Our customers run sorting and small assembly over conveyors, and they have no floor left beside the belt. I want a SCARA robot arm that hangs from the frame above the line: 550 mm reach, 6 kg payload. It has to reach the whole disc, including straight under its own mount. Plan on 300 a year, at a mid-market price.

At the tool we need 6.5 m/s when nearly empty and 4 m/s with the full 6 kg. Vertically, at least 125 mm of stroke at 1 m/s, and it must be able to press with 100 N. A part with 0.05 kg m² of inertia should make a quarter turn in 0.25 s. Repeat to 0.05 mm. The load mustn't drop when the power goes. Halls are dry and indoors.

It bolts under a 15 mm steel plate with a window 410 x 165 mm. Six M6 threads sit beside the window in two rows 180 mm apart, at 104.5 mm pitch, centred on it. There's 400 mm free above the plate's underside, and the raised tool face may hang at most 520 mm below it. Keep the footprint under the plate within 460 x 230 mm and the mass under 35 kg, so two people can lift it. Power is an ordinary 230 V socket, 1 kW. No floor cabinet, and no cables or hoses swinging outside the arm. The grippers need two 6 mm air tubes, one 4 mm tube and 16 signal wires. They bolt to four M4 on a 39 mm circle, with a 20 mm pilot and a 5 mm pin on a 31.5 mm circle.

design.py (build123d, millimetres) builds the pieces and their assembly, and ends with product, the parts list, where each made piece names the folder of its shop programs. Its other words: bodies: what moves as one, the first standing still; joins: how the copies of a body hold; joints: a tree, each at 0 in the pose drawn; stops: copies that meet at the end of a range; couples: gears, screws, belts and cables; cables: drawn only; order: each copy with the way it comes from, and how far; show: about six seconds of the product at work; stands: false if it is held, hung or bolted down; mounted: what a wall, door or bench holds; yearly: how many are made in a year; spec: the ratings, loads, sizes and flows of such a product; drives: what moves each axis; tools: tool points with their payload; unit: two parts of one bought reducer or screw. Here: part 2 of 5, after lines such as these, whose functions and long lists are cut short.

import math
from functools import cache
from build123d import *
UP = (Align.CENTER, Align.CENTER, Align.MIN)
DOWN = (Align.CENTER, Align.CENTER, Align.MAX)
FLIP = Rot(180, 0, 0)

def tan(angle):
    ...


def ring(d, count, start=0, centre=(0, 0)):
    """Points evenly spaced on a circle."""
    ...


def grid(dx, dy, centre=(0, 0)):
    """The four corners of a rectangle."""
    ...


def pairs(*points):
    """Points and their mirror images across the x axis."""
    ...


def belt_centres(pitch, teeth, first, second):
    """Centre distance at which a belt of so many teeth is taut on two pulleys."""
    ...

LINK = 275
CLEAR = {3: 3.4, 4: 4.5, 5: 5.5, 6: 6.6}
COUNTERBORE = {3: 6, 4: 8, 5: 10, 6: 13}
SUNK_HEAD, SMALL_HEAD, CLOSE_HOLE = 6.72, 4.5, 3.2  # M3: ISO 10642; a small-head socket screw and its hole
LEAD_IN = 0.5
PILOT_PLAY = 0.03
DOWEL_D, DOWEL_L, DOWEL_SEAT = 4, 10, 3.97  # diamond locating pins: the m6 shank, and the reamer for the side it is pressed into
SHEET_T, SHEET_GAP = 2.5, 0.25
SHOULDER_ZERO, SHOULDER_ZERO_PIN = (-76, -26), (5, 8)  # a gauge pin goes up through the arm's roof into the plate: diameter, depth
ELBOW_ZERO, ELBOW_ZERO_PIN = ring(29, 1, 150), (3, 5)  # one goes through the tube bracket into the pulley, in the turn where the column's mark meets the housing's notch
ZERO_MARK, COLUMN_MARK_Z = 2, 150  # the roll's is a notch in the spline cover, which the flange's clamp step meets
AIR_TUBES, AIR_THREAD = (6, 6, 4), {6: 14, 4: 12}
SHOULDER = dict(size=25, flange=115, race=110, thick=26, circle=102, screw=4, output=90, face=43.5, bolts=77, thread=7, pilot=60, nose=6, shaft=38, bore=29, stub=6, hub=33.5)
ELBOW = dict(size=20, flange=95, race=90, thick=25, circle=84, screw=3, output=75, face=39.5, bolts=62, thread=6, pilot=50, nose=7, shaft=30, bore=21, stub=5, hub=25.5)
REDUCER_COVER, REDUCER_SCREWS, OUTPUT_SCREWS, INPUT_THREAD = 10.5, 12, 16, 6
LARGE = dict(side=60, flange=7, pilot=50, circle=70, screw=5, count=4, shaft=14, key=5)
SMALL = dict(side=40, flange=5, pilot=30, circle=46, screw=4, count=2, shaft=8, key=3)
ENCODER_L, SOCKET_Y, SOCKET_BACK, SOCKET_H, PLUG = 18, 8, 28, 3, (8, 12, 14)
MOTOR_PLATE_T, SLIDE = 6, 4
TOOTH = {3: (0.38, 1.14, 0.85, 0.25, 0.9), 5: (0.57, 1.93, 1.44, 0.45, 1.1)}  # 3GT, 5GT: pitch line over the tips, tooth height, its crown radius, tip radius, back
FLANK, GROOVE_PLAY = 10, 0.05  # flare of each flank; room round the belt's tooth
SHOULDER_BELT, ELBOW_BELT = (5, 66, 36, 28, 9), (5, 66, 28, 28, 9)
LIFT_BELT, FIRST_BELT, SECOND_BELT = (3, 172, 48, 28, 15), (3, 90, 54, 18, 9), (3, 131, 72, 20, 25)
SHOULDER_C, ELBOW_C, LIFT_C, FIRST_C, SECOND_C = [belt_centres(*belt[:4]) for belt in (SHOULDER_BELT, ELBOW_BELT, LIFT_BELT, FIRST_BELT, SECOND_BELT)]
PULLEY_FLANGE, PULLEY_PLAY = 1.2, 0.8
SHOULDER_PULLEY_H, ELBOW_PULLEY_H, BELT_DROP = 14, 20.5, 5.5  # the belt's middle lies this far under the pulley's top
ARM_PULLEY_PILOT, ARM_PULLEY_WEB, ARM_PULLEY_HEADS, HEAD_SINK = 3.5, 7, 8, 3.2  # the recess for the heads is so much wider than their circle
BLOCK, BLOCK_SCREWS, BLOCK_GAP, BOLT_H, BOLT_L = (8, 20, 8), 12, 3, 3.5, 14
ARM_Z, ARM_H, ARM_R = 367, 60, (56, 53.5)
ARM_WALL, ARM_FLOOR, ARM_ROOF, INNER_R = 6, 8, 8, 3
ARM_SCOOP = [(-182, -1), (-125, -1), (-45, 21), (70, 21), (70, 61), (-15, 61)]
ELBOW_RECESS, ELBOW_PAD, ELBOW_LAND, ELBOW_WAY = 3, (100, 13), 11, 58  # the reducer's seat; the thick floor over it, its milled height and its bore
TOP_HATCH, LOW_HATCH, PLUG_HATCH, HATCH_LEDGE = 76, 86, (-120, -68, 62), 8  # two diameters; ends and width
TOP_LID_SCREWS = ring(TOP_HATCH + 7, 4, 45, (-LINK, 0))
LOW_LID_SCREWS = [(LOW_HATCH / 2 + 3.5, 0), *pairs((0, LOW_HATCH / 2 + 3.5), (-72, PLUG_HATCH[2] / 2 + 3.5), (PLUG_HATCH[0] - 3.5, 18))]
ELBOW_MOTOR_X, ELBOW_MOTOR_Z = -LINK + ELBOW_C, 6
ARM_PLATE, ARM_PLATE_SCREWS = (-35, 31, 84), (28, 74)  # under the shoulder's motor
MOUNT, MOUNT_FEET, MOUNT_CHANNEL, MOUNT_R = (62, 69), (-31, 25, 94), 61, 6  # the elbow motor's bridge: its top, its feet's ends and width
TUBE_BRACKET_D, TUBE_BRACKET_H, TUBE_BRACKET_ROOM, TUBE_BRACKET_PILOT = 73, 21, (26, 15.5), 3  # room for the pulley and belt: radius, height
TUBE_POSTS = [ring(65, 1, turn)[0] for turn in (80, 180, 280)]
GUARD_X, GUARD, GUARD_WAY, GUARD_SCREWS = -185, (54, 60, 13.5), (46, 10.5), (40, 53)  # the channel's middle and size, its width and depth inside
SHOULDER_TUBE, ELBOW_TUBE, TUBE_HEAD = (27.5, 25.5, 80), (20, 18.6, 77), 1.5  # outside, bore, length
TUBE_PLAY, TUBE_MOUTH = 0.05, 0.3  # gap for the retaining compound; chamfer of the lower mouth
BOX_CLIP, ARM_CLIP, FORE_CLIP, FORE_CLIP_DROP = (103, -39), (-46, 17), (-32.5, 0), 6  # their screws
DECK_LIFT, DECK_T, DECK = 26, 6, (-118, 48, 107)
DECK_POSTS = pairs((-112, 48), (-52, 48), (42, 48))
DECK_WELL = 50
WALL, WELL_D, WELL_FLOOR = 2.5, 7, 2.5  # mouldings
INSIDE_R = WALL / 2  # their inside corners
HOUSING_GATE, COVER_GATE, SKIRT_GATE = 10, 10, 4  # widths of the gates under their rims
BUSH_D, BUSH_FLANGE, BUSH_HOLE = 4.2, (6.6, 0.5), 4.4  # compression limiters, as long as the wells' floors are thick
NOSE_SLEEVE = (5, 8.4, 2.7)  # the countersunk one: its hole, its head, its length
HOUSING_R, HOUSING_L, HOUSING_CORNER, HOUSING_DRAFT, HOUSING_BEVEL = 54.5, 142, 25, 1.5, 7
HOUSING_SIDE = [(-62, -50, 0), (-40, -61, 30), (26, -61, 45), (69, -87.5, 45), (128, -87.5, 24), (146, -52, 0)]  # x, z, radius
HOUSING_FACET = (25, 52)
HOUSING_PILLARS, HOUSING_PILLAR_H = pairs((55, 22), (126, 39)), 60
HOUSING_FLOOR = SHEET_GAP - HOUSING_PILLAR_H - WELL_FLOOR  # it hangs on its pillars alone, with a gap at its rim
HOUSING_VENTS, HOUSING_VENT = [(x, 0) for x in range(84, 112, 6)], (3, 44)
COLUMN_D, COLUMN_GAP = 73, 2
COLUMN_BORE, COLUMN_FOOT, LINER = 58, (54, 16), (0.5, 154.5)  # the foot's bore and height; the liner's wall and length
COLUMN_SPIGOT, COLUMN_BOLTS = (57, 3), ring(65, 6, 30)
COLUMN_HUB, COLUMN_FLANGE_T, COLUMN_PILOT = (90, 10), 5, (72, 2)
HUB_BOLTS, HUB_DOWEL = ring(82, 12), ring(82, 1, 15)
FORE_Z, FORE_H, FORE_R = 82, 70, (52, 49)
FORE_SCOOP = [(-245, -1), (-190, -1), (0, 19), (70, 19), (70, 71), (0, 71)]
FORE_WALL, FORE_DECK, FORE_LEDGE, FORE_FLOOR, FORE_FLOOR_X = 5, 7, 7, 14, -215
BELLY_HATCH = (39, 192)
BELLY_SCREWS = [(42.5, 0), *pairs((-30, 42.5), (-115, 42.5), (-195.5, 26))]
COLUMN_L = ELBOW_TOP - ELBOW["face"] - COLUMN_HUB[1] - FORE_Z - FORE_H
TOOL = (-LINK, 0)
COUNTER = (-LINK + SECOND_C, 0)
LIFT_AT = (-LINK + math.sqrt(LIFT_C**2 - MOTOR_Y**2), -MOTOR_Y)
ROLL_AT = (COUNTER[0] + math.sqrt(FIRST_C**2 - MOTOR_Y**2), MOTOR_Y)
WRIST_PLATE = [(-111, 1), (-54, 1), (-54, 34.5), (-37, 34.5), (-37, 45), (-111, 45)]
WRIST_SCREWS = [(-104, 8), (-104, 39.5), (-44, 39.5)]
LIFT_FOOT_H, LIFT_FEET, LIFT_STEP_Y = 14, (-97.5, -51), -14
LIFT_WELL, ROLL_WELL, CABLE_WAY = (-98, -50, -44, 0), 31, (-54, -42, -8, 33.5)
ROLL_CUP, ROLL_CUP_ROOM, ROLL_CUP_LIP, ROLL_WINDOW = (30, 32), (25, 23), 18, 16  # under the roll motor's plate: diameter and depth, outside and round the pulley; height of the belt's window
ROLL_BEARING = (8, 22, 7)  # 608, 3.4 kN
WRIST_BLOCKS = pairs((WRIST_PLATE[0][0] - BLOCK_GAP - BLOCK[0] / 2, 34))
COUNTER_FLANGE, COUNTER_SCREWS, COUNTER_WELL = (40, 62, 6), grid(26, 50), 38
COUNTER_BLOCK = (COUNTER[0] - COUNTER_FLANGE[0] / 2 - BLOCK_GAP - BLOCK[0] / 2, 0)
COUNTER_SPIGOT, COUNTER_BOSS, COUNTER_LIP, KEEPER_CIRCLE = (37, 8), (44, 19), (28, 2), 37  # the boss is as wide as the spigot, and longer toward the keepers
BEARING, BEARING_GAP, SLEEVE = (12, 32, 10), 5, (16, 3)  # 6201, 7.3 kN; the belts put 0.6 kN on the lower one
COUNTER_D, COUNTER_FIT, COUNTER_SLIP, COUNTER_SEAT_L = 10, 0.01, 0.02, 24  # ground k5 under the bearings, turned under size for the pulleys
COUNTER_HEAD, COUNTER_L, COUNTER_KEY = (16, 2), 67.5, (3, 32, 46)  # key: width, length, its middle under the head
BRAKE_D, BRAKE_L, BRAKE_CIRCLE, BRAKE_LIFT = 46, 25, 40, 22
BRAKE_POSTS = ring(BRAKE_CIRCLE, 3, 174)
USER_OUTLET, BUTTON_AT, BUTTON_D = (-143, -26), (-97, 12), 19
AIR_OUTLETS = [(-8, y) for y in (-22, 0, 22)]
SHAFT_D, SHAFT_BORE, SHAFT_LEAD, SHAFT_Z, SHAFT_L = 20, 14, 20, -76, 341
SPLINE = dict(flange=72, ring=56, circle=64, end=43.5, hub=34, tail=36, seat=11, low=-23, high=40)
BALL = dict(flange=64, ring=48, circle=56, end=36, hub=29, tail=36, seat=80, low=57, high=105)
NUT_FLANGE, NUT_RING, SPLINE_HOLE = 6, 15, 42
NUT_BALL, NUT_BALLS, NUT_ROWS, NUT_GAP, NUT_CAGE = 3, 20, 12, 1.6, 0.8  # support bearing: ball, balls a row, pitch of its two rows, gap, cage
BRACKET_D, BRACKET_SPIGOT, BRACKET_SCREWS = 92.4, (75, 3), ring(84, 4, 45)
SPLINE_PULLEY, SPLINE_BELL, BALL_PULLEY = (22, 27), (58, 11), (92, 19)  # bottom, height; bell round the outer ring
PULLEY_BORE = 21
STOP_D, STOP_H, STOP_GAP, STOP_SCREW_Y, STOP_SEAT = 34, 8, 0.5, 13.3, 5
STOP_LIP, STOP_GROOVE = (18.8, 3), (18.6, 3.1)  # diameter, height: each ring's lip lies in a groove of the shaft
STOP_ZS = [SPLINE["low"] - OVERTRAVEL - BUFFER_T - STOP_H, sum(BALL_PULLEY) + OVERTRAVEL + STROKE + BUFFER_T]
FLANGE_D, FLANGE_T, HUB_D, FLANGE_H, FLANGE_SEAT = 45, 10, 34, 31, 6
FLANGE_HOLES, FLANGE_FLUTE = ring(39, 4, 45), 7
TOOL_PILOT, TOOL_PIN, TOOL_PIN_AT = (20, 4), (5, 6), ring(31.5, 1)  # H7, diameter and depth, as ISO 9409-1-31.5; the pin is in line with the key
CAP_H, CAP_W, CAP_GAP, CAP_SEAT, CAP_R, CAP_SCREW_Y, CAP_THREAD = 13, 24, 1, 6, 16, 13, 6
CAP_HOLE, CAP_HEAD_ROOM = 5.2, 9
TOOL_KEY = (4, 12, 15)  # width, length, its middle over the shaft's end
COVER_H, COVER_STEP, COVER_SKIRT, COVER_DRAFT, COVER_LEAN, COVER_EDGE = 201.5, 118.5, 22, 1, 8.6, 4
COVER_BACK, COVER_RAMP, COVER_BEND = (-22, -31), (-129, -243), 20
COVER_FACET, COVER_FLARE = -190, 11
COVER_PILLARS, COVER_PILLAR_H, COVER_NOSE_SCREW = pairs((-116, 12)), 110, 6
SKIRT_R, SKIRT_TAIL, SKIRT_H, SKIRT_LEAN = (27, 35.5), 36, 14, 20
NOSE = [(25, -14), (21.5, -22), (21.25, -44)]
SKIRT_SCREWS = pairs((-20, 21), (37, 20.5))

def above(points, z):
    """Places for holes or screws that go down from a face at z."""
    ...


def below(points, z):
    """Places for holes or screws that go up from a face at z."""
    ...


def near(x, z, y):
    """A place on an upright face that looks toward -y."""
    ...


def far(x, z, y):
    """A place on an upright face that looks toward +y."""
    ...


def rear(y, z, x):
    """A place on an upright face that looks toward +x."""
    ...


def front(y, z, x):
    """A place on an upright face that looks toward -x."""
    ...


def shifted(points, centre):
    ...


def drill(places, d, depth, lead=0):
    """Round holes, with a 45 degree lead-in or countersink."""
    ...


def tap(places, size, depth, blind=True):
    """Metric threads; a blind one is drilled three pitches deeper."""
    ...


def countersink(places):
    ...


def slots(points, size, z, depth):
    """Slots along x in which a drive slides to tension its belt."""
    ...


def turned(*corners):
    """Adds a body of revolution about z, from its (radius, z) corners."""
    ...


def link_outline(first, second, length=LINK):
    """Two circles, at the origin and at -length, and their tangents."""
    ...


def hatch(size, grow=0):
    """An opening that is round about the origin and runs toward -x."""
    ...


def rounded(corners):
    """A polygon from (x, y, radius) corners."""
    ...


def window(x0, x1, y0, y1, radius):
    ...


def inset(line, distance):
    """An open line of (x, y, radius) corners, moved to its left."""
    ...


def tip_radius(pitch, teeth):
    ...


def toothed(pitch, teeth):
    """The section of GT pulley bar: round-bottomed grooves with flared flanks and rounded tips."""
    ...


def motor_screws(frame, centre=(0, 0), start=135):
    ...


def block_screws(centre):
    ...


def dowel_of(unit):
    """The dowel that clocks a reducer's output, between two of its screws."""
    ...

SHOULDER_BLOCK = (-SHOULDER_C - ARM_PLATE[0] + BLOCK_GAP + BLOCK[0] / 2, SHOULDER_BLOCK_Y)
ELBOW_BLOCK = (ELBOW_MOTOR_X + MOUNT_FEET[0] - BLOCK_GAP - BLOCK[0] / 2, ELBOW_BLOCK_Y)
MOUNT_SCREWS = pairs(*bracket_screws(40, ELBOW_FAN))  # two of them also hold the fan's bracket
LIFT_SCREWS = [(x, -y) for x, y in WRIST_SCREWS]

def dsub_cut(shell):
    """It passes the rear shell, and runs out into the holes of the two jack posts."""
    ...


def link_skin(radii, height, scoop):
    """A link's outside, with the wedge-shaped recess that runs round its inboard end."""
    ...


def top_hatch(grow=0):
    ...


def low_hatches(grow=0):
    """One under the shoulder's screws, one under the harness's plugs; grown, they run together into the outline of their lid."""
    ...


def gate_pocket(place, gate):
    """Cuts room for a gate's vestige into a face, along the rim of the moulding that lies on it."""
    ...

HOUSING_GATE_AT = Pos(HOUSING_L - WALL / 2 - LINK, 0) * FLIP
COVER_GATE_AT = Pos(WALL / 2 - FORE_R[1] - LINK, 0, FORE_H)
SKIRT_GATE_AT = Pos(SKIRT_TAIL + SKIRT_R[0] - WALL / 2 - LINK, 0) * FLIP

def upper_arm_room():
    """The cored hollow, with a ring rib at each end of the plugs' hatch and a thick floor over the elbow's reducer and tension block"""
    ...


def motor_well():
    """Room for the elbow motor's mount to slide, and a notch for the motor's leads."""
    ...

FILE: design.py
def make_upper_arm():
    """A box that bears the forearm's twist by itself: no opening in its floor lies under one in its roof, except where a reducer closes it."""
    elbow = (-LINK, 0)
    with BuildPart() as arm:
        add(link_skin(ARM_R, ARM_H, ARM_SCOOP))
        add(upper_arm_room(), mode=Mode.SUBTRACT)
        # Hatches and the rebates of their lids
        extrude(Pos(0, 0, ARM_H) * top_hatch(), ELBOW_LAND - ARM_H, mode=Mode.SUBTRACT)
        extrude(Pos(0, 0, ARM_H) * top_hatch(HATCH_LEDGE + SHEET_GAP), -SHEET_T, mode=Mode.SUBTRACT)
        tap(above(TOP_LID_SCREWS, ARM_H - SHEET_T), 3, 8)
        extrude(low_hatches(), ARM_FLOOR, mode=Mode.SUBTRACT)
        extrude(low_hatches(HATCH_LEDGE + SHEET_GAP), SHEET_T, mode=Mode.SUBTRACT)
        tap(below(LOW_LID_SCREWS, SHEET_T), 3, 6.5)
        # Shoulder: pilot, screws, dowel and zero pin
        drill(above([(0, 0)], ARM_H), SHOULDER["pilot"], ARM_ROOF, LEAD_IN)
        drill(above(ring(SHOULDER["bolts"], OUTPUT_SCREWS), ARM_H), CLEAR[4], ARM_ROOF)
        drill(above(dowel_of(SHOULDER), ARM_H), DOWEL_SEAT, ARM_ROOF)
        drill(above([SHOULDER_ZERO], ARM_H), SHOULDER_ZERO_PIN[0], ARM_ROOF)
        # Elbow: seats of the reducer and the tube bracket, motor well, and the threads of drive and housing
        drill(below([elbow], 0), ELBOW["flange"], ELBOW_RECESS, LEAD_IN)
        drill(above([elbow], ELBOW_LAND), ELBOW_WAY, ELBOW_LAND)
        tap(below(ring(ELBOW["circle"], REDUCER_SCREWS, 0, elbow), ELBOW_RECESS), 3, ELBOW_PAD[1] - ELBOW_RECESS, blind=False)
        tap(below(shifted(TUBE_POSTS, elbow), ELBOW_RECESS), 3, ELBOW_LAND - ELBOW_RECESS, blind=False)
        extrude(motor_well(), ARM_FLOOR, mode=Mode.SUBTRACT)
        tap(below(shifted(MOUNT_SCREWS, (ELBOW_MOTOR_X, 0)), 0), 4, ARM_FLOOR + 1.5)
        tap(below(shifted(HOUSING_PILLARS, elbow) + block_screws(ELBOW_BLOCK), 0), 3, ARM_FLOOR + 1)
        gate_pocket(HOUSING_GATE_AT, HOUSING_GATE)
        # Screws of the harness's guard and clip
        drill(above(grid(*GUARD_SCREWS, (GUARD_X, 0)), ARM_H) + below([ARM_CLIP], SHEET_T), CLEAR[3], ARM_ROOF, (SUNK_HEAD - CLEAR[3]) / 2)
    return arm.part


def lid(outline, screws):
    with BuildPart() as sheet:
        extrude(outline, SHEET_T)
        countersink(screws)
    return sheet.part


def make_top_lid():
    """Over the elbow's pulley; it only keeps the dust out"""
    return lid(top_hatch(HATCH_LEDGE), above(TOP_LID_SCREWS, SHEET_T))


def make_low_lid():
    """Under the shoulder's screws and the harness's plugs; it only keeps the dust out"""
    return lid(low_hatches(HATCH_LEDGE), below(LOW_LID_SCREWS, 0))


def horseshoe(radius, reach):
    """Round about the origin, and straight from there to x = reach."""
    with BuildSketch() as outline:
        Circle(radius)
        Rectangle(reach, 2 * radius, align=(Align.MIN, Align.CENTER))
        split(bisect_by=Plane.YZ.offset(reach), keep=Keep.BOTTOM)
    return outline.sketch


def tube_bracket_section():
    rim, spigot, low = TUBE_BRACKET_D / 2, (ELBOW_WAY - PILOT_PLAY) / 2, -TUBE_BRACKET_PILOT
    return [(0, low), (spigot - LEAD_IN, low), (spigot, low + LEAD_IN), (spigot, 0), (rim, 0), (rim, TUBE_BRACKET_H), (0, TUBE_BRACKET_H)]


def make_tube_bracket():
    """Centred in the arm's floor, it holds the elbow's cable tube over the pulley; the belt leaves by its open side"""
    low = -TUBE_BRACKET_PILOT
    with BuildPart() as bracket:
        turned(*tube_bracket_section())
        extrude(Pos(0, 0, low) * horseshoe(TUBE_BRACKET_ROOM[0], TUBE_BRACKET_D), TUBE_BRACKET_ROOM[1] - low, mode=Mode.SUBTRACT)
        drill(above([(0, 0)], TUBE_BRACKET_H), ELBOW_TUBE[0], TUBE_BRACKET_H, LEAD_IN)
        drill(above(ELBOW_ZERO, TUBE_BRACKET_H), ELBOW_ZERO_PIN[0], TUBE_BRACKET_H)
        drill(above(TUBE_POSTS, TUBE_BRACKET_H), COUNTERBORE[3], HEAD_SINK)
        drill(above(TUBE_POSTS, TUBE_BRACKET_H), CLEAR[3], TUBE_BRACKET_H)
    return bracket.part


def make_belt_guard():
    """A channel over the elbow motor's shaft and pulley. Drawn up to the arm's roof, it clamps the harness against a sponge pad"""
    with BuildPart() as guard:
        with BuildSketch():
            RectangleRounded(*GUARD[:2], 3)
        extrude(amount=GUARD[2])
        with Locations((0, 0, GUARD[2])):
            Box(GUARD[0], *GUARD_WAY, align=DOWN, mode=Mode.SUBTRACT)
        tap(above(grid(*GUARD_SCREWS), GUARD[2]), 3, 9.5)
    return guard.part


def cable_tube_section(size):
    outer, bore, length = size[0] / 2, size[1] / 2, size[2]
    head, shank = outer + 2.5, outer - TUBE_PLAY / 2
    return [(bore + TUBE_MOUTH, -length), (shank, -length), (shank, 0), (head, 0), (head, TUBE_HEAD), (bore + 1, TUBE_HEAD), (bore, TUBE_HEAD - 1), (bore, TUBE_MOUTH - length)]


def make_shoulder_tube():
    """Keeps the harness off the spinning input shaft; its bore is lined with PTFE"""
    with BuildPart() as tube:
        turned(*cable_tube_section(SHOULDER_TUBE))
    return tube.part


def make_elbow_tube():
    """As at the shoulder"""
    with BuildPart() as tube:
        turned(*cable_tube_section(ELBOW_TUBE))
    return tube.part


def screw_well(x, y, floor, length, grow=0):
    """A drafted pocket that widens from its floor along length; grow makes it the boss round that pocket."""
    way = math.copysign(1, length)
    with BuildPart() as well:
        with BuildSketch(Plane((x, y, floor - way * grow), z_dir=(0, 0, way))):
            Circle(WELL_D / 2 + grow)
        extrude(amount=abs(length) + grow, taper=-1)
    return well.part


def creases(part):
    """The edges under a moulding's rim at which two faces meet at an angle."""
    normals = {}
    for face in part.faces():
        for edge in face.edges():
            normals.setdefault(edge, []).append(face.normal_at(edge @ 0.5))
    return [edge for edge, ways in normals.items() if ways[0].get_angle(ways[-1]) > 5 and edge.bounding_box().min.Z < -0.1]


@cache
def housing_body(wall=0):
    """The elbow housing's outside, or with wall the room inside it."""
    radius, rise = HOUSING_R - wall, 1 if wall else 0
    with BuildPart() as body:
        with BuildSketch(Plane.XY.offset(rise)) as plan:
            Circle(radius)
            Rectangle(HOUSING_L - wall, 2 * radius, align=(Align.MIN, Align.CENTER))
            fillet(plan.vertices().group_by(Axis.X)[-1], HOUSING_CORNER - wall)
        extrude(amount=-100, taper=HOUSING_DRAFT)
        side = inset(HOUSING_SIDE, wall)
        extrude(Plane.XZ * rounded([*side, (side[-1][0], 5, 0), (side[0][0], 5, 0)]), 2 * HOUSING_R, both=True, mode=Mode.INTERSECT)
        keel = [e for e in body.edges() if e.bounding_box().max.Z < -10 and abs(e.start_point().Y + e.end_point().Y) + (e.geom_type != GeomType.LINE) > 0.01]
        chamfer(keel[0], HOUSING_BEVEL - 0.6 * wall)
        for turn in (180 - HOUSING_FACET[0], 180 + HOUSING_FACET[0]):
            with Locations(Rot(0, 0, turn) * Pos(HOUSING_FACET[1] - wall, 0, 0) * Rot(0, HOUSING_DRAFT, 0)):
                Box(20, 100, 200, align=(Align.MIN, Align.CENTER, Align.CENTER), mode=Mode.SUBTRACT)
    return body.part


def housing_solid():
    """The housing's outside less its screw wells and openings."""
    with BuildPart() as body:
        add(housing_body())
        for x, y in HOUSING_PILLARS:
            add(screw_well(x, y, HOUSING_FLOOR, -30), mode=Mode.SUBTRACT)
        drill(below(HOUSING_PILLARS, HOUSING_FLOOR), BUSH_HOLE, WELL_FLOOR)
        with BuildSketch(Plane.XY.offset(-45)):
            Circle(COLUMN_D / 2 + COLUMN_GAP)
        extrude(amount=-50, taper=-1, mode=Mode.SUBTRACT)
        with BuildSketch(Plane.XY.offset(-55)):  # zero notch
            with Locations((0, COLUMN_D / 2 + COLUMN_GAP)):
                Rectangle(ZERO_MARK, ZERO_MARK, rotation=45)
        extrude(amount=-10, taper=-1, mode=Mode.SUBTRACT)
        with BuildSketch(Plane.XY.offset(-80)):  # vents under the motor
            with Locations(*HOUSING_VENTS):
                SlotOverall(HOUSING_VENT[1], HOUSING_VENT[0], rotation=90)
        extrude(amount=-10, mode=Mode.SUBTRACT)
    return body.part


def housing_room():
    bosses = [screw_well(x, y, HOUSING_FLOOR, -30, WELL_FLOOR) for x, y in HOUSING_PILLARS]
    with BuildPart() as room:
        add(housing_body(WALL))
        fillet(creases(room.part), INSIDE_R)
        add(bosses[:2], mode=Mode.SUBTRACT)
        fillet(room.edges(Select.NEW), INSIDE_R)
        add(bosses[2:], mode=Mode.SUBTRACT)  # these stand in the corners, where a rounded root would sink the wall
    return room.part


def make_elbow_housing():
    with BuildPart() as housing:
        add(housing_solid())
        add(housing_room(), mode=Mode.SUBTRACT)
    return housing.part


def hub_section():
    rim, top, bore, recess = COLUMN_HUB[0] / 2, COLUMN_HUB[1], ELBOW["pilot"] / 2, COLUMN_PILOT[0] / 2
    return [(recess + LEAD_IN, 0), (recess, LEAD_IN), (recess, COLUMN_PILOT[1]), (bore, COLUMN_PILOT[1]), (bore, top - LEAD_IN), (bore + LEAD_IN, top), (rim, top), (rim, 0)]


def make_column_hub():
    """Takes the reducer's screws, which lie over the column's wall, and gives the column threads that a driver reaches from outside"""
    with BuildPart() as hub:
        turned(*hub_section())
        drill(below(ring(ELBOW["bolts"], OUTPUT_SCREWS), COLUMN_PILOT[1]), COUNTERBORE[3], HEAD_SINK)
        drill(below(ring(ELBOW["bolts"], OUTPUT_SCREWS), 0), CLEAR[3], COLUMN_HUB[1])
        drill(below(dowel_of(ELBOW), 0), DOWEL_SEAT, COLUMN_HUB[1])
        tap(below(HUB_BOLTS, 0), 3, COLUMN_HUB[1], blind=False)
        drill(below(HUB_DOWEL, 0), DOWEL_D, COLUMN_HUB[1])
    return hub.part


def column_section():
    outer, bore, foot, rim, pilot = COLUMN_D / 2, COLUMN_BORE / 2, COLUMN_FOOT[0] / 2, COLUMN_HUB[0] / 2, (COLUMN_PILOT[0] - PILOT_PLAY) / 2
    spigot, low, neck, top = (COLUMN_SPIGOT[0] - PILOT_PLAY) / 2, -COLUMN_SPIGOT[1], COLUMN_L - COLUMN_FLANGE_T, COLUMN_L + COLUMN_PILOT[1] - LEAD_IN
    return [(foot, low), (spigot - LEAD_IN, low), (spigot, low + LEAD_IN), (spigot, 0), (outer, 0), (outer, neck - 1), (outer + 1, neck), (rim, neck), (rim, COLUMN_L), (pilot, COLUMN_L),
            (pilot, top - LEAD_IN), (pilot - LEAD_IN, top), (bore, top), (bore, COLUMN_FOOT[1]), (foot + 1, COLUMN_FOOT[1]), (foot, COLUMN_FOOT[1] - 1)]


COLUMN_MARK = far(0, COLUMN_MARK_Z, COLUMN_D / 2)


def make_column():
    with BuildPart() as column:
        turned(*column_section())  # flange, bore and spigots
        drill(above(HUB_BOLTS, COLUMN_L), CLEAR[3], COLUMN_FLANGE_T)
        drill(above(HUB_DOWEL, COLUMN_L), DOWEL_SEAT, COLUMN_FLANGE_T)
        tap(below(COLUMN_BOLTS, 0), 5, 12)
        drill(below(COLUMN_DOWEL, 0), DOWEL_SEAT, DOWEL_L / 2)
        drill([COLUMN_MARK], ZERO_MARK, ZERO_MARK / 2)
    return column.part


def forearm_room():
    """The cored hollow, with the thick floor that carries the spline nut"""
    with BuildPart() as room:
        extrude(Pos(0, 0, FORE_LEDGE) * link_outline(*[r - FORE_WALL for r in FORE_R]), FORE_H - FORE_LEDGE - FORE_DECK)
        with BuildSketch(Plane.XZ):
            Polygon((-LINK - 60, 0), (FORE_FLOOR_X + FORE_FLOOR, 0), (FORE_FLOOR_X, FORE_FLOOR), (-LINK - 60, FORE_FLOOR), align=None)
        extrude(amount=FORE_R[0], both=True, mode=Mode.SUBTRACT)
        fillet(room.edges().group_by(Axis.Z)[-1], INNER_R)
    return room.part


def deck_wells():
    """Openings in the forearm's deck: lift motor with the cable way, roll pulley, countershaft."""
    (x0, x1, y0, y1), (a0, a1, b0, b1) = LIFT_WELL, CABLE_WAY
    with BuildSketch() as wells:
        add(rounded([(x, y, 3.5) for x, y in ((x0, y0), (x1, y0), (x1, b0), (a1, b0), (a1, b1), (a0, b1), (a0, y1), (x0, y1))]))
        with Locations(ROLL_AT):
            SlotCenterToCenter(SLIDE, ROLL_WELL)
        with Locations(COUNTER):
            SlotCenterToCenter(SLIDE, COUNTER_WELL)
    return wells.sketch


COLUMN_DOWEL = ring(65, 1)
DECK_M4 = [*WRIST_SCREWS, *LIFT_SCREWS, *shifted(COUNTER_SCREWS, COUNTER)]
DECK_M3 = [*COVER_PILLARS, FORE_CLIP, *[p for centre in (*WRIST_BLOCKS, COUNTER_BLOCK) for p in block_screws(centre)]]


def make_forearm():
    with BuildPart() as arm:
        add(link_skin(FORE_R, FORE_H, FORE_SCOOP))
        add(forearm_room(), mode=Mode.SUBTRACT)
        # Belly hatch and the rebate of its panel
        extrude(hatch(BELLY_HATCH), FORE_LEDGE, mode=Mode.SUBTRACT)
        extrude(hatch(BELLY_HATCH, HATCH_LEDGE + SHEET_GAP), SHEET_T, mode=Mode.SUBTRACT)
        tap(below(BELLY_SCREWS, SHEET_T), 3, 6.5)
        # Column seat
        drill(above([(0, 0)], FORE_H), COLUMN_SPIGOT[0], COLUMN_SPIGOT[1] + LEAD_IN, LEAD_IN)
        drill(above([(0, 0)], FORE_H), COLUMN_FOOT[0], FORE_DECK)
        drill(above(COLUMN_BOLTS, FORE_H), CLEAR[5], FORE_DECK)
        drill(above(COLUMN_DOWEL, FORE_H), DOWEL_D, FORE_DECK)
        # Seats of the two nuts, bored in line
        drill(above([TOOL], FORE_H), BRACKET_SPIGOT[0], FORE_DECK, LEAD_IN)
        drill(above([TOOL], FORE_FLOOR), SPLINE["flange"], FORE_FLOOR - SPLINE["seat"])
        drill(above([TOOL], FORE_FLOOR), SPLINE_HOLE, FORE_FLOOR)
        tap(below(ring(SPLINE["circle"], 6, 0, TOOL), 0), 4, SPLINE["seat"], blind=False)
        tap(above(shifted(BRACKET_SCREWS, TOOL), FORE_H), 4, 9)
        tap(below(shifted(SKIRT_SCREWS, TOOL), 0), 3, 7)
        # Wells and threads of the two drives
        extrude(Pos(0, 0, FORE_H) * deck_wells(), -FORE_DECK - 0.5, mode=Mode.SUBTRACT)
        tap(above(DECK_M4, FORE_H), 4, 9)
        tap(above(DECK_M3, FORE_H), 3, 8)
        # Room for the gates of the two covers
        gate_pocket(COVER_GATE_AT, COVER_GATE)
        gate_pocket(SKIRT_GATE_AT, SKIRT_GATE)
    return arm.part


def belly_face():
    with BuildSketch() as face:
        add(hatch(BELLY_HATCH, HATCH_LEDGE))
        with Locations(USER_OUTLET):
            add(dsub_cut("B"), rotation=180, mode=Mode.SUBTRACT)
        with Locations(BUTTON_AT):
            Circle(BUTTON_D / 2 + 0.2, mode=Mode.SUBTRACT)
        for centre, tube in zip(AIR_OUTLETS, AIR_TUBES):
            with Locations(centre):
                Circle(AIR_THREAD[tube] / 2 + 0.2, mode=Mode.SUBTRACT)
    return face.sketch


def make_bottom_panel():
    """Carries the user socket, the brake button and the air elbows."""
    return lid(belly_face(), below(BELLY_SCREWS, 0))


@cache
def cover_body(wall=0):
    """The forearm cover's outside, or with wall the room inside it."""
    radii, low, top = [r - wall for r in FORE_R], -1 if wall else 0, COVER_H + 5
    spread = (COVER_SKIRT - low) * (tan(COVER_LEAN) - tan(COVER_DRAFT))
    waist = FORE_R[0] + (FORE_R[0] - FORE_R[1]) * COVER_FACET / LINK - COVER_SKIRT * tan(COVER_DRAFT) - wall - 0.3
    with BuildPart() as flare:  # the facets that widen the leaning nose to the upright rear
        with Locations((-LINK / 2, 0, low)):
            Box(LINK, 4 * FORE_R[0], top, align=UP)
        for side in (-1, 1):
            split(bisect_by=Plane((COVER_FACET, side * waist, COVER_SKIRT), z_dir=(tan(COVER_FLARE), -side, -tan(COVER_FLARE))))
    with BuildPart() as body:
        extrude(Pos(0, 0, low) * link_outline(radii[0] + spread, radii[1] + spread), top, taper=COVER_LEAN)
        add(flare.part)
        extrude(Pos(0, 0, low) * link_outline(*radii), top, taper=COVER_DRAFT, mode=Mode.INTERSECT)
        lean = (COVER_BACK[1] - COVER_BACK[0]) / COVER_STEP
        side = inset([(COVER_BACK[0] - 5 * lean, -5, 0), (COVER_BACK[1], COVER_STEP, 0), (COVER_RAMP[0], COVER_STEP, COVER_BEND), (COVER_RAMP[1], COVER_H, COVER_BEND), (-LINK - 60, COVER_H, 0)], wall)
        extrude(Plane.XZ * rounded([*side, (-LINK - 60, -5, 0)]), 2 * FORE_R[0], both=True, mode=Mode.INTERSECT)
        roof = [f for f in body.faces() if f.normal_at().Z > 0.5]
        rim = [e for e in body.edges() if sum(e in f.edges() for f in roof) == 1]
        back = [e for e in body.edges() if e.center().X > COVER_BACK[1] and e.bounding_box().size.Z > COVER_STEP / 2]
        fillet(rim + back, COVER_EDGE - wall)
    return body.part


def cover_solid():
    """The cover's outside less its screw wells. Its back is open round the column, so that it draws forward from under the housing"""
    floor = COVER_PILLAR_H + WELL_FLOOR
    with BuildPart() as body:
        add(cover_body())
        with BuildSketch():
            Circle(COLUMN_D / 2 + COLUMN_GAP)
        extrude(amount=COVER_H, taper=-COVER_DRAFT / 2, mode=Mode.SUBTRACT)
        for x, y in COVER_PILLARS:
            add(screw_well(x, y, floor, 10), mode=Mode.SUBTRACT)
        drill(above(COVER_PILLARS, floor), BUSH_HOLE, WELL_FLOOR)
    return body.part


def cover_room():
    with BuildPart() as room:
        add(cover_body(WALL))
        for x, y in COVER_PILLARS:
            add(screw_well(x, y, COVER_PILLAR_H + WELL_FLOOR, 10, WELL_FLOOR), mode=Mode.SUBTRACT)
    return room.part


NOSE_SEAT = front(0, COVER_NOSE_SCREW, COVER_NOSE_SCREW * tan(COVER_DRAFT) - LINK - FORE_R[1])


def make_forearm_cover():
    with BuildPart() as cover:
        add(cover_solid())
        add(cover_room(), mode=Mode.SUBTRACT)
        drill([NOSE_SEAT], NOSE_SLEEVE[0], 2 * WALL, (NOSE_SLEEVE[1] - NOSE_SLEEVE[0]) / 2)
        drill([NOSE_SEAT * FLIP], NOSE_SLEEVE[1], 1)
    return cover.part

def skirt_body(wall=0):
    """The spline cover's outside, or with wall the room inside it."""
    rise = 1 if wall else 0
    radii = [r - wall + rise * tan(SKIRT_LEAN) for r in SKIRT_R]
    with BuildPart() as body:
        extrude(Pos(SKIRT_TAIL, 0, rise) * link_outline(*radii, SKIRT_TAIL), wall - SKIRT_H - rise, taper=SKIRT_LEAN)
        turned((0, NOSE[0][1] + wall), *[(r - wall, z) for r, z in [(NOSE[0][0], NOSE[0][1] + wall)] * bool(wall) + NOSE], (0, NOSE[-1][1]))
    return body.part


def skirt_solid():
    with BuildPart() as body:
        add(skirt_body())
        for x, y in SKIRT_SCREWS:
            add(screw_well(x, y, -WELL_FLOOR, -SKIRT_H), mode=Mode.SUBTRACT)
        drill(above(SKIRT_SCREWS, 0), BUSH_HOLE, WELL_FLOOR)
        with BuildSketch(Plane.XZ):  # zero notch
            with Locations((0, NOSE[-1][1])):
                Rectangle(ZERO_MARK, ZERO_MARK, rotation=45)
        extrude(amount=-SKIRT_R[0], mode=Mode.SUBTRACT)
    return body.part


def skirt_room():
    with BuildPart() as room:
        add(skirt_body(WALL))
        fillet(room.faces().filter_by_position(Axis.Z, WALL - SKIRT_H - 0.1, WALL - SKIRT_H + 0.1)[0].outer_wire().edges(), INSIDE_R)
        for x, y in SKIRT_SCREWS:
            add(screw_well(x, y, -WELL_FLOOR, -SKIRT_H, WELL_FLOOR), mode=Mode.SUBTRACT)
    return room.part


def make_spline_cover():
    with BuildPart() as cover:
        add(skirt_solid())
        add(skirt_room(), mode=Mode.SUBTRACT)
    return cover.part


def deck_outline():
    return window(*DECK[:2], -DECK[2] / 2, DECK[2] / 2, 5)


def deck_well():
    with BuildSketch() as well:
        with Locations((-SHOULDER_C, 0)):
            SlotCenterToCenter(SLIDE, DECK_WELL)
    return well.sketch


def make_drive_deck():
    """Stands on posts over the shoulder's belt; carries its motor and the cable tube."""
    with BuildPart() as deck:
        extrude(deck_outline(), DECK_T)
        extrude(deck_well(), DECK_T, mode=Mode.SUBTRACT)
        drill(above([(0, 0)], DECK_T), SHOULDER_TUBE[0], DECK_T, LEAD_IN)
        drill(above(DECK_POSTS, DECK_T), CLEAR[5], DECK_T)
        tap(above(grid(*ARM_PLATE_SCREWS, (-SHOULDER_C, 0)), DECK_T), 4, DECK_T, blind=False)
        tap(above(block_screws(SHOULDER_BLOCK), DECK_T), 3, DECK_T, blind=False)
    return deck.part


def motor_plate(outline, frame, centre, start, screws, top=MOTOR_PLATE_T):
    with BuildPart() as plate:
        extrude(outline, top)
        drill(above([centre], top), frame["pilot"], top, LEAD_IN)
        tap(above(motor_screws(frame, centre, start), top), frame["screw"], top, blind=False)
        slots(screws, 4, top, top)
    return plate.part


def arm_plate_outline():
    return window(*ARM_PLATE[:2], -ARM_PLATE[2] / 2, ARM_PLATE[2] / 2, 3)


def make_arm_motor_plate():
    return motor_plate(arm_plate_outline(), LARGE, (0, 0), 45, grid(*ARM_PLATE_SCREWS))


MOUNT_H = ELBOW_MOTOR_Z + 2 * MOTOR_PLATE_T


def mount_outline(feet=True):
    with BuildSketch() as outline:
        RectangleRounded(*MOUNT, MOUNT_R)
        if feet:
            add(window(*MOUNT_FEET[:2], -MOUNT_FEET[2] / 2, MOUNT_FEET[2] / 2, 2))
    return outline.sketch


def make_elbow_motor_mount():
    """A bridge that goes up through the arm's floor with the motor under it; its feet are screwed on from below, so the roof needs no hatch."""
    with BuildPart() as mount:
        extrude(mount_outline(), MOTOR_PLATE_T)
        extrude(mount_outline(False), MOUNT_H)
        Box(2 * MOUNT[0], MOUNT_CHANNEL, MOUNT_H - MOTOR_PLATE_T, align=UP, mode=Mode.SUBTRACT)
        drill(above([(0, 0)], MOUNT_H), LARGE["pilot"], MOTOR_PLATE_T, LEAD_IN)
        tap(above(motor_screws(LARGE), MOUNT_H), LARGE["screw"], MOTOR_PLATE_T, blind=False)
        slots(MOUNT_SCREWS, 4, MOTOR_PLATE_T, MOTOR_PLATE_T)
    return mount.part


def wrist_outline(side):
    return rounded([(x, side * y, 4.5 if k == 2 else 2) for k, (x, y) in enumerate(WRIST_PLATE)])


def make_roll_motor_plate():
    """Its cup holds a bearing under the pulley, bored in line with the motor's pilot, so that the shaft is borne on both sides of the belt."""
    with BuildPart() as plate:
        add(motor_plate(wrist_outline(1), SMALL, ROLL_AT, 45, WRIST_SCREWS))
        with Locations((*ROLL_AT, MOTOR_PLATE_T / 2)):
            Cylinder(ROLL_CUP[0] / 2, MOTOR_PLATE_T / 2 + ROLL_CUP[1], align=DOWN)
        drill(above([ROLL_AT], MOTOR_PLATE_T), ROLL_CUP_ROOM[0], MOTOR_PLATE_T + ROLL_CUP_ROOM[1])
        drill(above([ROLL_AT], -ROLL_CUP_ROOM[1]), *ROLL_BEARING[1:], LEAD_IN)
        drill(above([ROLL_AT], 0), ROLL_CUP_LIP, ROLL_CUP[1])
        with Locations((*ROLL_AT, -ROLL_CUP_ROOM[1])):
            Box(ROLL_CUP[0], ROLL_CUP[0], ROLL_WINDOW, align=(Align.MAX, Align.CENTER, Align.MIN), mode=Mode.SUBTRACT)
    return plate.part


def lift_step():
    return window(WRIST_PLATE[0][0] - 10, LIFT_FEET[0] + 1, LIFT_STEP_Y, 10, 3)


def make_lift_motor_mount():
    """A bridge on two feet: the motor hangs under it, the brake stands over it. One foot is stepped down where the belt runs over its screw."""
    top = LIFT_FOOT_H + MOTOR_PLATE_T
    with BuildPart() as mount:
        add(motor_plate(wrist_outline(-1), SMALL, LIFT_AT, 135, LIFT_SCREWS, top))
        extrude(window(*LIFT_FEET, -FORE_R[0], 0, 0), LIFT_FOOT_H, mode=Mode.SUBTRACT)
        extrude(Pos(0, 0, MOTOR_PLATE_T) * lift_step(), LIFT_FOOT_H, mode=Mode.SUBTRACT)
        tap(above(shifted(BRAKE_POSTS, LIFT_AT), top), 3, MOTOR_PLATE_T, blind=False)
    return mount.part


def make_tension_block():
    """Its socket screw pushes a motor plate or the countershaft's housing toward -x; that piece's own screws then hold the setting."""
    with BuildPart() as block:
        Box(*BLOCK, align=UP)
        drill(above(block_screws((0, 0)), BLOCK[2]), CLEAR[3], BLOCK[2])
        tap([rear(0, BOLT_H, BLOCK[0] / 2)], 3, BLOCK[0], blind=False)
    return block.part


ARM_PULLEY_SEAT = ARM_PULLEY_PILOT + ARM_PULLEY_WEB


def reducer_pulley(unit, belt, height):
    with BuildPart() as pulley:
        extrude(toothed(belt[0], belt[2]), height)
        drill(below([(0, 0)], 0), unit["shaft"], ARM_PULLEY_PILOT, LEAD_IN)
        drill(below([(0, 0)], 0), unit["bore"], height)
        drill(above([(0, 0)], height), unit["hub"] + ARM_PULLEY_HEADS, height - ARM_PULLEY_SEAT)
        drill(above(ring(unit["hub"], 6), ARM_PULLEY_SEAT), CLOSE_HOLE, ARM_PULLEY_WEB)
    return pulley.part


def make_shoulder_pulley():
    return reducer_pulley(SHOULDER, SHOULDER_BELT, SHOULDER_PULLEY_H)


def make_elbow_pulley():
    with BuildPart() as pulley:
        add(reducer_pulley(ELBOW, ELBOW_BELT, ELBOW_PULLEY_H))
        drill(above(ELBOW_ZERO, ARM_PULLEY_SEAT), *ELBOW_ZERO_PIN)
    return pulley.part


def make_ball_nut_pulley():
    bottom, height = BALL_PULLEY
    with BuildPart() as pulley:
        extrude(toothed(LIFT_BELT[0], LIFT_BELT[2]), height)
        drill(below([(0, 0)], 0), BALL["end"], BALL["high"] - bottom, LEAD_IN)
        drill(below([(0, 0)], 0), PULLEY_BORE, height)
        drill(above(ring(BALL["hub"], 6), height), COUNTERBORE[3], HEAD_SINK)
        drill(above(ring(BALL["hub"], 6), height), CLEAR[3], bottom + height - BALL["high"])
    return pulley.part


def make_spline_pulley():
    """A bell over the spline nut's outer ring."""
    bottom, height = SPLINE_PULLEY
    with BuildPart() as pulley:
        extrude(toothed(SECOND_BELT[0], SECOND_BELT[2]), height)
        drill(below([(0, 0)], 0), *SPLINE_BELL)
        drill(below([(0, 0)], SPLINE_BELL[1]), SPLINE["end"], SPLINE["high"] - bottom - SPLINE_BELL[1], LEAD_IN)
        drill(below([(0, 0)], 0), PULLEY_BORE, height)
        drill(above(ring(SPLINE["hub"], 6), height), CLEAR[4], bottom + height - SPLINE["high"])
    return pulley.part


BRACKET_H = BALL["seat"] - FORE_H


def bracket_section():
    bore, outer, spigot, low = BALL["ring"] / 2, BRACKET_D / 2, (BRACKET_SPIGOT[0] - PILOT_PLAY) / 2, -BRACKET_SPIGOT[1]
    return [(bore, low), (spigot - LEAD_IN, low), (spigot, low + LEAD_IN), (spigot, 0), (outer, 0), (outer, BRACKET_H), (bore + LEAD_IN, BRACKET_H), (bore, BRACKET_H - LEAD_IN)]


def make_ball_nut_bracket():
    with BuildPart() as bracket:
        turned(*bracket_section())
        drill(above(BRACKET_SCREWS, BRACKET_H), CLEAR[4], BRACKET_H)
        tap(above(ring(BALL["circle"], 6), BRACKET_H), 4, BRACKET_H + BRACKET_SPIGOT[1], blind=False)
        tap([front(0, COVER_NOSE_SCREW, -BRACKET_D / 2)], 3, 7)
    return bracket.part


def counter_boss():
    with BuildSketch() as boss:
        SlotOverall(COUNTER_BOSS[0], COUNTER_SPIGOT[0], rotation=90)
    return boss.sketch


def make_countershaft_housing():
    top, (spigot, drop) = COUNTER_BOSS[1], COUNTER_SPIGOT
    with BuildPart() as housing:
        with BuildSketch():
            RectangleRounded(*COUNTER_FLANGE[:2], 3)
        extrude(amount=COUNTER_FLANGE[2])
        extrude(counter_boss(), top)
        Cylinder(spigot / 2, drop, align=DOWN)
        drill(above([(0, 0)], top), BEARING[1], top + drop - COUNTER_LIP[1], LEAD_IN)
        drill(above([(0, 0)], top), COUNTER_LIP[0], top + drop)
        slots(COUNTER_SCREWS, 4, COUNTER_FLANGE[2], COUNTER_FLANGE[2])
        tap(above(ring(KEEPER_CIRCLE, 2, 90), top), 3, 7)
    return housing.part


def countershaft_section(stock=0):
    seat, slip, head = (BEARING[0] + COUNTER_FIT) / 2 + stock, (COUNTER_D - COUNTER_SLIP) / 2, COUNTER_HEAD[0] / 2
    return [(0, -COUNTER_L), (slip - LEAD_IN, -COUNTER_L), (slip, LEAD_IN - COUNTER_L), (slip, -COUNTER_SEAT_L - LEAD_IN),
            (seat - LEAD_IN, -COUNTER_SEAT_L - LEAD_IN), (seat, -COUNTER_SEAT_L), (seat, 0), (head, 0), (head, COUNTER_HEAD[1]), (0, COUNTER_HEAD[1])]


def key_outline(shaft, width, length, z, depth):
    """The outline of a key's seat on the +x side of a shaft, at its floor."""
    with BuildSketch(Plane((shaft / 2 - depth, 0, z), (0, 0, 1), (1, 0, 0))) as outline:
        SlotOverall(length, width)
    return outline.sketch


def make_countershaft():
    width, length, middle = COUNTER_KEY
    with BuildPart() as shaft:
        turned(*countershaft_section())
        extrude(key_outline(COUNTER_D, width, length, -middle, 0.6 * width), width, mode=Mode.SUBTRACT)
        tap(below([(0, 0)], -COUNTER_L), 4, 9)
    return shaft.part


def make_stop_ring_half():
    """Two of these clamp the shaft, and their lips take the blow: each has one screw's head and the other's thread."""
    with BuildPart() as half:
        with BuildSketch():
            Circle(STOP_D / 2)
            Circle(STOP_LIP[0] / 2, mode=Mode.SUBTRACT)
            add(window(-STOP_D, STOP_GAP, -STOP_D, STOP_D, 0), mode=Mode.SUBTRACT)
        extrude(amount=STOP_H)
        drill(above([(0, 0)], STOP_H), SHAFT_D, STOP_H - STOP_LIP[1])
        drill([front(STOP_SCREW_Y, STOP_H / 2, STOP_SEAT)], COUNTERBORE[3], STOP_D / 2)
        drill([rear(STOP_SCREW_Y, STOP_H / 2, STOP_SEAT)], 3.2, STOP_SEAT)
        tap([front(-STOP_SCREW_Y, STOP_H / 2, STOP_GAP)], 3, STOP_D / 2, blind=False)
    return half.part


# ======== Tool flange
CAP_Z = FLANGE_H - CAP_H / 2
KEYWAY_L = FLANGE_H - FLANGE_SEAT - TOOL_KEY[2] + TOOL_KEY[1] / 2 + 1


def flange_section():
    disc, hub, bore, way = FLANGE_D / 2, HUB_D / 2, SHAFT_D / 2, SHAFT_BORE / 2
    pilot, deep = TOOL_PILOT[0] / 2, TOOL_PILOT[1]
    return [(pilot + LEAD_IN, 0), (disc, 0), (disc, FLANGE_T), (hub, FLANGE_T), (hub, FLANGE_H), (bore + LEAD_IN, FLANGE_H), (bore, FLANGE_H - LEAD_IN), (bore, FLANGE_SEAT), (way, FLANGE_SEAT),
            (way, deep), (pilot, deep), (pilot, LEAD_IN)]


def thread_run_outs():
    """Where the clamp screws' threads come out of the hub."""
    with BuildSketch() as cuts:
        for side in (-1, 1):
            add(window(CAP_THREAD, HUB_D, *sorted((side * (CAP_SCREW_Y - 3.5), side * HUB_D)), 3))
    return cuts.sketch


def make_tool_flange():
    """It seats against the shaft's end; half of its hub is cut away for the clamp cap."""
    with BuildPart() as tool:
        turned(*flange_section())
        extrude(Pos(0, 0, FLANGE_H) * window(-HUB_D, 0, -HUB_D, HUB_D, 0), -CAP_H - CAP_GAP, mode=Mode.SUBTRACT)
        extrude(Pos(0, 0, FLANGE_H) * thread_run_outs(), -CAP_H - CAP_GAP, mode=Mode.SUBTRACT)
        with BuildSketch(Plane.XY.offset(FLANGE_H)):  # keyway
            with Locations((SHAFT_D / 2, 0)):
                SlotCenterToCenter(TOOL_KEY[0], TOOL_KEY[0])
        extrude(amount=-KEYWAY_L, mode=Mode.SUBTRACT)
        tap([front(y, CAP_Z, 0) for y in (-CAP_SCREW_Y, CAP_SCREW_Y)], 5, HUB_D / 2, blind=False)
        drill(above(FLANGE_HOLES, FLANGE_H), FLANGE_FLUTE, FLANGE_H - FLANGE_T)
        tap(below(FLANGE_HOLES, 0), 4, FLANGE_T, blind=False)
        drill(below(TOOL_PIN_AT, 0), *TOOL_PIN, LEAD_IN)
    return tool.part


def cap_outline():
    with BuildSketch() as outline:
        Circle(CAP_R)
        Rectangle(HUB_D, CAP_W, mode=Mode.INTERSECT)
        add(window(-CAP_SEAT, 0, -HUB_D / 2, HUB_D / 2, 0))
        fillet([outline.vertices().sort_by_distance((-CAP_SEAT, side * CAP_W / 2, 0))[0] for side in (-1, 1)], 2)
        add(window(-CAP_GAP, HUB_D, -HUB_D, HUB_D, 0), mode=Mode.SUBTRACT)
        Circle(SHAFT_D / 2, mode=Mode.SUBTRACT)
    return outline.sketch


def make_clamp_cap():
    """The screws' heads lie in scallops, which leave the strap whole above and below them."""
    with BuildPart() as cap:
        extrude(cap_outline(), CAP_H)
        drill([rear(y, CAP_H / 2, -CAP_SEAT) for y in (-CAP_SCREW_Y, CAP_SCREW_Y)], CAP_HEAD_ROOM, CAP_R)
        drill([front(y, CAP_H / 2, -CAP_SEAT) for y in (-CAP_SCREW_Y, CAP_SCREW_Y)], CAP_HOLE, CAP_SEAT)
    return cap.part


# ======== Bought units
def reducer_teeth(unit):
    """Pitch radius of the teeth, which the size gives in tenths of an inch across, and where the flexspline ends. Teeth and rollers are left undrawn"""
    return 1.27 * unit["size"], unit["face"] - 5


def make_reducer_hat(unit):
    """The fixed part: input cover, hat-shaped flexspline and outer race. The cover's face is z = 0 and the output looks up."""
    (teeth, lip), seal, rim, race = reducer_teeth(unit), unit["shaft"] / 2 + 0.1, (unit["flange"] - PILOT_PLAY) / 2, (unit["race"] - PILOT_PLAY) / 2
    inner, top = unit["output"] / 2 + 0.1, unit["thick"]
    with BuildPart() as hat:
        turned((seal, 0), (rim - LEAD_IN, 0), (rim, LEAD_IN), (rim, REDUCER_COVER), (race, REDUCER_COVER), (race, top - LEAD_IN), (race - LEAD_IN, top), (inner, top),
               (inner, REDUCER_COVER), (teeth, REDUCER_COVER), (teeth, lip), (teeth - 0.8, lip), (teeth - 0.8, REDUCER_COVER), (seal, REDUCER_COVER))
        drill(below(ring(unit["circle"], REDUCER_SCREWS), 0), unit["screw"] + 0.5, top)
    return hat.part


def make_reducer_output(unit):
    """Inner race, circular spline and the pilot that bears the input shaft; ordered with a dowel hole."""
    (teeth, lip), seal, rim, pilot = reducer_teeth(unit), unit["shaft"] / 2 + 0.1, unit["output"] / 2, (unit["pilot"] - PILOT_PLAY) / 2
    low, face, top = REDUCER_COVER + 0.2, unit["face"], unit["face"] + unit["nose"]
    with BuildPart() as output:
        turned((teeth + 0.2, low), (rim, low), (rim, face), (pilot, face), (pilot, top - LEAD_IN), (pilot - LEAD_IN, top), (seal, top), (seal, lip + 1), (teeth + 0.2, lip + 1))
        drill(above(ring(unit["bolts"], OUTPUT_SCREWS), face), unit["screw"], unit["thread"])
        drill(above(pairs(*dowel_of(unit))[:1], face), DOWEL_D, DOWEL_L / 2)
    return output.part


def make_reducer_input(unit):
    """Hollow shaft with the wave generator, between the shoulders for its two bearings."""
    (teeth, lip), bore, shaft, low, top = reducer_teeth(unit), unit["bore"] / 2, (unit["shaft"] - PILOT_PLAY) / 2, -unit["stub"], unit["face"] + unit["nose"]
    collar, first, second = unit["shaft"] / 2 + 2, REDUCER_COVER + 0.1, lip + 0.9
    with BuildPart() as generator:
        turned((bore, low), (shaft, low), (shaft, first), (collar, first), (collar, lip - 9), (teeth - 1, lip - 9), (teeth - 1, lip), (collar, lip), (collar, second), (shaft, second), (shaft, top), (bore, top))
        drill(below(ring(unit["hub"], 6), low), 3, INPUT_THREAD)
    return generator.part


def motor_section(frame):
    """The case's square, with room for the screws at its corners."""
    with BuildSketch() as section:
        Rectangle(frame["side"], frame["side"])
        with PolarLocations(frame["circle"] / 2 + 4, 4, 45):
            SlotCenterToCenter(8, 2 * frame["screw"], mode=Mode.SUBTRACT)
    return section.sketch


def motor_sockets(motor):
    """Power and encoder sockets, on the case's +x face."""
    return [rear(y, SOCKET_BACK - motor[1], motor[0]["side"] / 2 + SOCKET_H) for y in (-SOCKET_Y, SOCKET_Y)]


def make_motor_case(motor):
    """Flange on z = 0, shaft toward +z."""
    frame, length = motor[:2]
    with BuildPart() as case:
        extrude(motor_section(frame), ENCODER_L - length)
        with BuildSketch():
            RectangleRounded(frame["side"], frame["side"], 3)
        extrude(amount=-frame["flange"])
        Cylinder((frame["pilot"] - PILOT_PLAY) / 2, 2.5, align=UP)
        with Locations(*motor_sockets(motor)):
            Box(*PLUG[1:], SOCKET_H, align=DOWN)
            Box(8, 10, SOCKET_H, align=DOWN, mode=Mode.SUBTRACT)
        drill(above(motor_screws(frame), 0), CLEAR[frame["screw"]], frame["flange"])
        drill(above([(0, 0)], 2.5), frame["shaft"] + 0.1, length)
        drill(above([(0, 0)], -12), frame["side"] / 2 + 0.6, length - ENCODER_L - 20)
    return case.part


def make_motor_encoder(motor):
    frame, length = motor[:2]
    with BuildPart() as cap:
        extrude(Pos(0, 0, -length) * motor_section(frame), ENCODER_L)
        drill(above([(0, 0)], ENCODER_L - length), frame["side"] / 2 + 2, ENCODER_L - 4)
    return cap.part


def make_motor_rotor(motor):
    """Shaft with its key, magnets and encoder disc."""
    frame, length, out, key = motor
    shaft, drum, back = frame["shaft"] / 2, frame["side"] / 4, ENCODER_L - length
    with BuildPart() as rotor:
        turned((0, back - 8), (drum, back - 8), (drum, back - 6), (shaft, back - 6), (shaft, back + 8.1), (drum, back + 8.1), (drum, -12.1), (shaft, -12.1),
               (shaft, out - LEAD_IN), (shaft - LEAD_IN, out), (0, out))
        extrude(key_outline(frame["shaft"], frame["key"], *key, 0.6 * frame["key"]), frame["key"])
    return rotor.part


def make_motor_plug():
    with BuildPart() as plug:
        Box(*PLUG[1:], PLUG[0], align=UP)
        chamfer(plug.edges().group_by(Axis.Z)[-1], 1)
        Box(8, 10, SOCKET_H, align=DOWN)
    return plug.part


def pulley_length(belt, flanged=True):
    return belt[4] + (2 * (PULLEY_PLAY + PULLEY_FLANGE) if flanged else 2)


def keyed_bore(shaft, key):
    with BuildSketch() as bore:
        Circle(shaft / 2)
        Rectangle(shaft / 2 + 0.4 * key + 0.2, key, align=(Align.MIN, Align.CENTER))
    return bore.sketch


def make_stock_pulley(belt, shaft, key, flanged=True, set_screw=0):
    """A hubless pulley about z = 0: the belt's flanged driver, or its plain driven wheel."""
    teeth, half = belt[3 if flanged else 2], pulley_length(belt, flanged) / 2
    with BuildPart() as pulley:
        extrude(toothed(belt[0], teeth), half, both=True)
        if flanged:
            with Locations(Pos(0, 0, half), FLIP * Pos(0, 0, half)):
                Cylinder(tip_radius(belt[0], teeth) + 2, PULLEY_FLANGE, align=DOWN)
        extrude(keyed_bore(shaft, key), half, both=True, mode=Mode.SUBTRACT)
        if set_screw:
            drill([near(0, 0, 0)], set_screw, belt[0] * teeth)
    return pulley.part


def make_belt(belt, turn=0):
    """Round the driven pulley at the origin, whose grooves stand at turn, and the driver on +x."""
    pitch, teeth, first, second, width = belt
    drop, height, crown, _, back = TOOTH[pitch]
    centres, big, small = belt_centres(*belt[:4]), first * pitch / math.tau, second * pitch / math.tau
    lean = math.asin((big - small) / centres)
    wrap, span = big * (math.pi / 2 + lean), centres * math.cos(lean)

    def point(s, out):
        """s along the pitch line from the driven pulley's far side, out from it."""
        s %= teeth * pitch
        side, s = (1, teeth * pitch - s) if s > teeth * pitch / 2 else (-1, s)
        if s < wrap:
            return -(big + out) * math.cos(s / big), side * (big + out) * math.sin(s / big)
        if s < wrap + span:
            return (big + out) * math.sin(lean) + (s - wrap) * math.cos(lean), side * ((big + out) * math.cos(lean) - (s - wrap) * math.sin(lean))
        angle = (teeth * pitch / 2 - s) / small
        return centres + (small + out) * math.cos(angle), side * (small + out) * math.sin(angle)

    flank, waist = crown * math.cos(math.radians(FLANK)), height - crown + crown * math.sin(math.radians(FLANK))
    root = flank + waist * tan(FLANK)
    tooth = [(-root, 0.02), (-flank, -waist), (0, -height), (flank, -waist), (root, 0.02), (pitch - root, 0.02)]
    inside = []
    for k in range(teeth):
        p = [point(big * math.radians(turn) + k * pitch + u, out - drop) for u, out in tooth]
        inside += [Edge.make_line(*p[:2]), Edge.make_three_point_arc(*p[1:4]), Edge.make_line(*p[3:5]), Edge.make_line(*p[4:])]
    a, b, c, d = [point(s, back) for s in (wrap, wrap + span, -wrap - span, -wrap)]
    with BuildPart() as band:
        with BuildSketch():
            with BuildLine():
                Line(a, b)
                ThreePointArc(b, (centres + small + back, 0), c)
                Line(c, d)
                ThreePointArc(d, (-big - back, 0), a)
            make_face()
            make_face(inside, mode=Mode.SUBTRACT)
        extrude(amount=width / 2, both=True)
    return band.part


def ball_rows(nut, way):
    """Radius and heights of the two rows of a rotary nut's support bearing."""
    middle = (NUT_FLANGE + way * NUT_RING) / 2
    return nut["end"] / 2 + 2, [middle + side * NUT_ROWS / 2 for side in (-1, 1)]


def raceways(nut, way):
    radius, rows = ball_rows(nut, way)
    with Locations(*[(0, 0, z) for z in rows]):
        Torus(radius, NUT_BALL / 2 + 0.03, mode=Mode.SUBTRACT)


def make_nut_balls(nut, way):
    """Both rows in their cage."""
    radius, rows = ball_rows(nut, way)
    low, high = rows[0] - NUT_BALL, rows[1] + NUT_BALL
    with BuildPart() as balls:
        turned((radius - NUT_CAGE / 2, low), (radius + NUT_CAGE / 2, low), (radius + NUT_CAGE / 2, high), (radius - NUT_CAGE / 2, high))
        with Locations(*[(0, 0, z) for z in rows]), PolarLocations(radius, NUT_BALLS, 180 / NUT_BALLS):
            Sphere(NUT_BALL / 2, rotation=(0, 90, 0))
    return balls.part


def make_nut_ring(nut, way):
    """The outer ring of a rotary nut: flange over z = 0, ring above it (way 1) or below it (way -1)."""
    with BuildPart() as outer:
        Cylinder((nut["flange"] - PILOT_PLAY) / 2, NUT_FLANGE, align=UP)
        chamfer(outer.edges().group_by(Axis.Z)[0], LEAD_IN)
        with Locations((0, 0, NUT_FLANGE if way > 0 else -NUT_RING)):
            Cylinder((nut["ring"] - PILOT_PLAY) / 2, NUT_RING, align=UP)
        Hole(ball_rows(nut, way)[0] + NUT_GAP / 2)
        raceways(nut, way)
        drill(above(ring(nut["circle"], 6), NUT_FLANGE), CLEAR[4], NUT_FLANGE)
    return outer.part


def make_nut_spindle(nut, way, screw):
    """The turning part of that nut, with its race and the threads for a pulley."""
    bore, end, tail, race = SHAFT_D / 2 + 0.03, (nut["end"] - PILOT_PLAY) / 2, nut["tail"] / 2, ball_rows(nut, way)[0] - NUT_GAP / 2
    low, high, start = nut["low"] - nut["seat"], nut["high"] - nut["seat"], 0.5 if way > 0 else 0.5 - NUT_RING
    stop = start + NUT_FLANGE + NUT_RING - 1
    with BuildPart() as spindle:
        turned((bore + LEAD_IN, low), (tail, low), (tail, start), (race, start), (race, stop), (end, stop), (end, high), (bore + LEAD_IN, high), (bore, high - LEAD_IN), (bore, low + LEAD_IN))
        raceways(nut, way)
        drill(above(ring(nut["hub"], 6), high), screw, 2 * screw)
    return spindle.part


def make_shaft():
    """Hollow ball screw spline: one helix, three straight grooves from end to end, the stop rings' grooves and the flange's key seat."""
    plain, ball, rim = 46, 1.6, SHAFT_D / 2
    seats = [z - SHAFT_Z + (STOP_LIP[1] - STOP_GROOVE[1]) / 2 for z in STOP_ZS]
    necks = [corner for z in seats for corner in ((rim, z), (STOP_GROOVE[0] / 2, z), (STOP_GROOVE[0] / 2, z + STOP_GROOVE[1]), (rim, z + STOP_GROOVE[1]))]
    with BuildPart() as turn:
        with BuildSketch(Plane.XZ):
            with Locations((SHAFT_D / 2 + 0.6, 0)):
                Circle(ball)
        sweep(path=Edge.make_helix(SHAFT_LEAD, SHAFT_LEAD, SHAFT_D / 2 + 0.6), is_frenet=True)
    with BuildPart() as shaft:
        turned((SHAFT_BORE / 2, 0), (rim - LEAD_IN, 0), (rim, LEAD_IN), *necks, (rim, SHAFT_L - LEAD_IN), (rim - LEAD_IN, SHAFT_L), (SHAFT_BORE / 2, SHAFT_L))
        for k in range(math.ceil((SHAFT_L - plain + ball) / SHAFT_LEAD)):
            with Locations(Pos(0, 0, plain + k * SHAFT_LEAD) * Rot(0, 0, 25)):
                add(turn.part, mode=Mode.SUBTRACT)
        drill(above(ring(SHAFT_D + 1.8, 3, 60), SHAFT_L), 2 * ball, SHAFT_L)
        extrude(key_outline(SHAFT_D, *TOOL_KEY, TOOL_KEY[0] / 2), TOOL_KEY[0], mode=Mode.SUBTRACT)
    return shaft.part


def make_brake_body():
    """Friction flange, armature and coil."""
    with BuildPart() as body:
        Cylinder(BRAKE_D / 2, BRAKE_L, align=UP)
        chamfer(body.edges().group_by(Axis.Z)[-1], 0.4)
        drill(above([(0, 0)], 7), BRAKE_CIRCLE - 6, 4)
        Hole(7.2)
        drill(above(BRAKE_POSTS, BRAKE_L), 3.2, BRAKE_L)
    return body.part
